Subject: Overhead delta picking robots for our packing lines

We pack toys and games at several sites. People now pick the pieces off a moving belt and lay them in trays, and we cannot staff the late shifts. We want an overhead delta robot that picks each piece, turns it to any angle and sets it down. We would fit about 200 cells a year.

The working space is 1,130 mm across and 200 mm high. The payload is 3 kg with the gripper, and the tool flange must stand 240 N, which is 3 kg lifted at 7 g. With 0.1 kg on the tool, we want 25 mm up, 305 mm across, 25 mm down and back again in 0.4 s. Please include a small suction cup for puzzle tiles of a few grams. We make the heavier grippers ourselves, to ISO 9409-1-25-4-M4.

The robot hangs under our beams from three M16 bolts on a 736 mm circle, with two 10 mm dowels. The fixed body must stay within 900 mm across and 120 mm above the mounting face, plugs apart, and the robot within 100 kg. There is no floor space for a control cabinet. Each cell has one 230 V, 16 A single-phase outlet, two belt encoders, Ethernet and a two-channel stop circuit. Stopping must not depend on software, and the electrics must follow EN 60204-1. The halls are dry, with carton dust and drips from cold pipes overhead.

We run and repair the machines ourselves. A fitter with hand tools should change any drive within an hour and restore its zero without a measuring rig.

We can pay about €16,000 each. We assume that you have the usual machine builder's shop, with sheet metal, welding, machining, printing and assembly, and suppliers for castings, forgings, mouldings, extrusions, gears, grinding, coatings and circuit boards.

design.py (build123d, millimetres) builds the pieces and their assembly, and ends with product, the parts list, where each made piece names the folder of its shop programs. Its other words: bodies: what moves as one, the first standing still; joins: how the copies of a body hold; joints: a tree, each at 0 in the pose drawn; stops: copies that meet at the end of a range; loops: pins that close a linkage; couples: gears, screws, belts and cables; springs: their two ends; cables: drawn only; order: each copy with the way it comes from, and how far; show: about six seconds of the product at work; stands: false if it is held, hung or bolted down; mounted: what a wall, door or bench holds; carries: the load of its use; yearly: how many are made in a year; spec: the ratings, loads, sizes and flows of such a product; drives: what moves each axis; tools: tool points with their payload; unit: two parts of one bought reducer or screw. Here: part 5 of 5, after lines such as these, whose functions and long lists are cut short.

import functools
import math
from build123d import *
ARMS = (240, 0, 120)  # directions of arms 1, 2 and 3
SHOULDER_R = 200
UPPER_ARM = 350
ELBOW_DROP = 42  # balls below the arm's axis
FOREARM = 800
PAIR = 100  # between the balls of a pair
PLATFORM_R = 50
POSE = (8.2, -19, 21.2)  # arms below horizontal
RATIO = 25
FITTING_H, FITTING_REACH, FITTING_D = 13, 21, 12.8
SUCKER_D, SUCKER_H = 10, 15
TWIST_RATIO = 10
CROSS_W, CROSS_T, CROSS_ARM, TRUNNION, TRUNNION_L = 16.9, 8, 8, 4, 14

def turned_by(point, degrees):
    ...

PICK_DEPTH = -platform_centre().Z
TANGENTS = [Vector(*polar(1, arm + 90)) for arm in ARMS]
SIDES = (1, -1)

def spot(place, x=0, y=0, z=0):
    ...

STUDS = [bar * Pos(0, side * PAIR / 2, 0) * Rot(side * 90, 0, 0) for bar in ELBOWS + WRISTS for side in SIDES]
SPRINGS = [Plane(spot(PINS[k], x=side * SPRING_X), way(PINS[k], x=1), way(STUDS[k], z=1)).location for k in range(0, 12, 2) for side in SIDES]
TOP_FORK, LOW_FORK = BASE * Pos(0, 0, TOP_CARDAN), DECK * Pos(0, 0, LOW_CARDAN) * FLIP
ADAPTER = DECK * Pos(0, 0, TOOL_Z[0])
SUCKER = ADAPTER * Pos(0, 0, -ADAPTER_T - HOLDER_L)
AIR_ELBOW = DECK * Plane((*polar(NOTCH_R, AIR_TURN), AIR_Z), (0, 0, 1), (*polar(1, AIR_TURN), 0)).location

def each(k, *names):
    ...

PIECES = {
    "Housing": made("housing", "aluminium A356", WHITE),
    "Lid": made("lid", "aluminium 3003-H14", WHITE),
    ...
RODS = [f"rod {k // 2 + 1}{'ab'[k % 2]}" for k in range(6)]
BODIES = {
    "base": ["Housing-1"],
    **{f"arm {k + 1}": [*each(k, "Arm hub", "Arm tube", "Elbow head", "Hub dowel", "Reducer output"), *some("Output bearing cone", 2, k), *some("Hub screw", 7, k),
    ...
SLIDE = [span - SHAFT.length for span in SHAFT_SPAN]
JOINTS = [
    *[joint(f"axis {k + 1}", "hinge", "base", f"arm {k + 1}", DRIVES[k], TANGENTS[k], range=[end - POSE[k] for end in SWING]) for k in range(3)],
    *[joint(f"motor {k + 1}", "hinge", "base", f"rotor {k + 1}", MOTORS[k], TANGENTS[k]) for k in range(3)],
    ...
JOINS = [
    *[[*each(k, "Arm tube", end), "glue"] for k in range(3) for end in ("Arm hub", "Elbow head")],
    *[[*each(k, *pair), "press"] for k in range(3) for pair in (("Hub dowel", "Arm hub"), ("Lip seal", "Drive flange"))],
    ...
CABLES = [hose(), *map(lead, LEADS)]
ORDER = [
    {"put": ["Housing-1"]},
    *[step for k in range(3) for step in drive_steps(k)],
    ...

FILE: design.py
def reach(x, y, z, twist, seconds):
    move = {"axis 4": twist}
    for k, arm in enumerate(ARMS):
        u, v = turned_by((x, y), -arm)
        u, crank = u + PLATFORM_R - SHOULDER_R, math.hypot(UPPER_ARM, ELBOW_DROP)
        bend = math.acos((crank ** 2 + u * u + v * v + z * z - FOREARM ** 2) / (2 * crank * math.hypot(u, z)))
        move[f"axis {k + 1}"] = round(math.degrees(math.atan2(z, u) - bend - math.atan2(ELBOW_DROP, UPPER_ARM)) - POSE[k], 1)
    return {"move": move, "seconds": seconds}


def visit(x, y, twist):
    """Over the belt, down to the tile, and up again."""
    return [reach(x, y, PICK_DEPTH - lift, twist, seconds) for lift, seconds in ((50, 0.7), (3, 0.3), (50, 0.3))]


product = {
    "name": "Four-axis delta picking robot",
    "yearly": 200,
    "pieces": PIECES,
    "bodies": BODIES,
    "joins": JOINS,
    "joints": JOINTS,
    "loops": [*[{"type": "ball", "between": [RODS[k], "platform"], "at": list(STUDS[k + 6].position), "axis": list(TANGENTS[k // 2])} for k in range(1, 6)],
              *[{"between": ["lower block", "tool"], "at": list(spot(LOW_FORK, side * CROSS_W / 2)), "axis": [1, 0, 0]} for side in SIDES]],  # the two pins of one hinge
    "stops": [{"joint": "telescope", "at": SLIDE[0], "between": ["Closing buffer-1", "Outer fork-1"]}, {"joint": "telescope", "at": SLIDE[1], "between": ["Cushion washer-1", "Slide bush-1"]}],
    "couples": [*[{"follows": f"motor {k + 1}", "drive": f"axis {k + 1}", "ratio": RATIO, "between": each(k, "Reducer sun", "Reducer output"), "unit": True} for k in range(3)],
                {"follows": "motor 4", "drive": "axis 4", "ratio": TWIST_RATIO, "between": ["Twist reducer sun-1", "Twist reducer output-1"], "unit": True}],
    "springs": [{"copy": f"Forearm spring-{k + 1}", "from": [RODS[k // 2 % 3 * 2], list(place.position)], "to": [RODS[k // 2 % 3 * 2 + 1], list(spot(place, z=PAIR))]} for k, place in enumerate(SPRINGS)],
    "drives": [*[{"joint": f"axis {k + 1}", "by": each(k, "Motor stator", "Motor rotor"), "rated": 55, "peak": 160, "speed": 720, "brake": True} for k in range(3)],
               {"joint": "axis 4", "by": ["Twist motor stator-1", "Twist motor rotor-1"], "rated": 5, "peak": 15, "speed": 1500, "brake": False}],
    "tools": [{"on": "Spindle-1", "at": list(ADAPTER.position), "payload_kg": 3}],  # at the flange; the small cup that is fitted is for tiles of some grams
    # Rails: 230 V, 14 A rms at the full 2300 W, from the mains socket through filter and line choke to the power board (fuse T16A, varistor), which also feeds the 24 V supply.
    # Earth: from the mains socket to the bar on the tray, and by a yellow lead each to housing, lid, interface panel, the three bay panels, the supply's case and its 0 V (PELV, EN 60204-1).
    # Each motor's earth core has a screw of its own in its drive's panel or in the tray. Nothing joins the 24 V circuits to the bus, and an earth fault in them blows their fuse.
    # Bus: 325 V idle, 275 V at 8 A (20 A peak), from the rectifier behind the main and the soft-start relay, by four fused red leads to the drive boards. A third relay empties it in 3 s when the main relay drops.
    # The fused chopper feeds the braking resistor, whose thermal switch (thin white lead) lies in the feed of the relays' coils.
    # 24 V from the 4.5 A supply to the control board (fuse T3A; a PTC guards the sockets), and by the grey leads to drive boards, power board and safety relay. 3.6 V from the battery, behind a diode and a resistor, by the same leads to the encoders.
    # Motors 1 to 4 (4.2 A, 13 A peak; 1.5 A, 5 A peak): power module of drive board 1 to 4, which trips by itself at 24 A; orange lead. Encoders 1 to 4: its RS-485 port, green lead.
    # The cell's two-channel stop button, guard and reset: socket "stop", blue lead, to the safety relay. Its instant contact has the drives brake; 0.3 s later its two delayed contacts open.
    # The first takes away the modules' gate supply and drops the main relay; the second shuts the modules down and takes away the brakes' 24 V. Neither passes through software.
    # Brakes 1 to 3 (0.5 A each; black lead, back to 0 V): from that second contact through the drive board's brake switch, or from the arm's own release button through a diode, past all switches and software.
    # Belt encoders, Ethernet and I/O (valve, camera): blue leads; release buttons and fan (24 V 0.1 A): black leads; all to the control board.
    "cables": CABLES,
    "order": ORDER,
    "show": [*visit(200, -300, 0), *visit(-420, 60, 180), *visit(180, 380, -180), *visit(-40, -340, 90), {"move": {f"axis {n}": 0 for n in (1, 2, 3, 4)}, "seconds": 0.8}],
    "carries": [{"on": ["Spindle-1"], "newtons": 30}],
    "stands": False,
    "mounted": ["Housing-1"],
    "spec": {"grams": 80000, "volts": 230, "watts": 2300,
             "loads": [{"on": "Spindle-1", "newtons": 240, "way": [0, 0, -1], "at": list(ADAPTER.position)}],  # 3 kg lifted at 7 g
             "flows": [{"of": "air", "bar": 0.8,  # a vacuum: so far below the air outside
                        "in": list(spot(SUCKER, z=2 - SUCKER_H)), "out": list(spot(AIR_ELBOW, FITTING_REACH - 2, 0, FITTING_H)), "bore": 1.5}]},
}
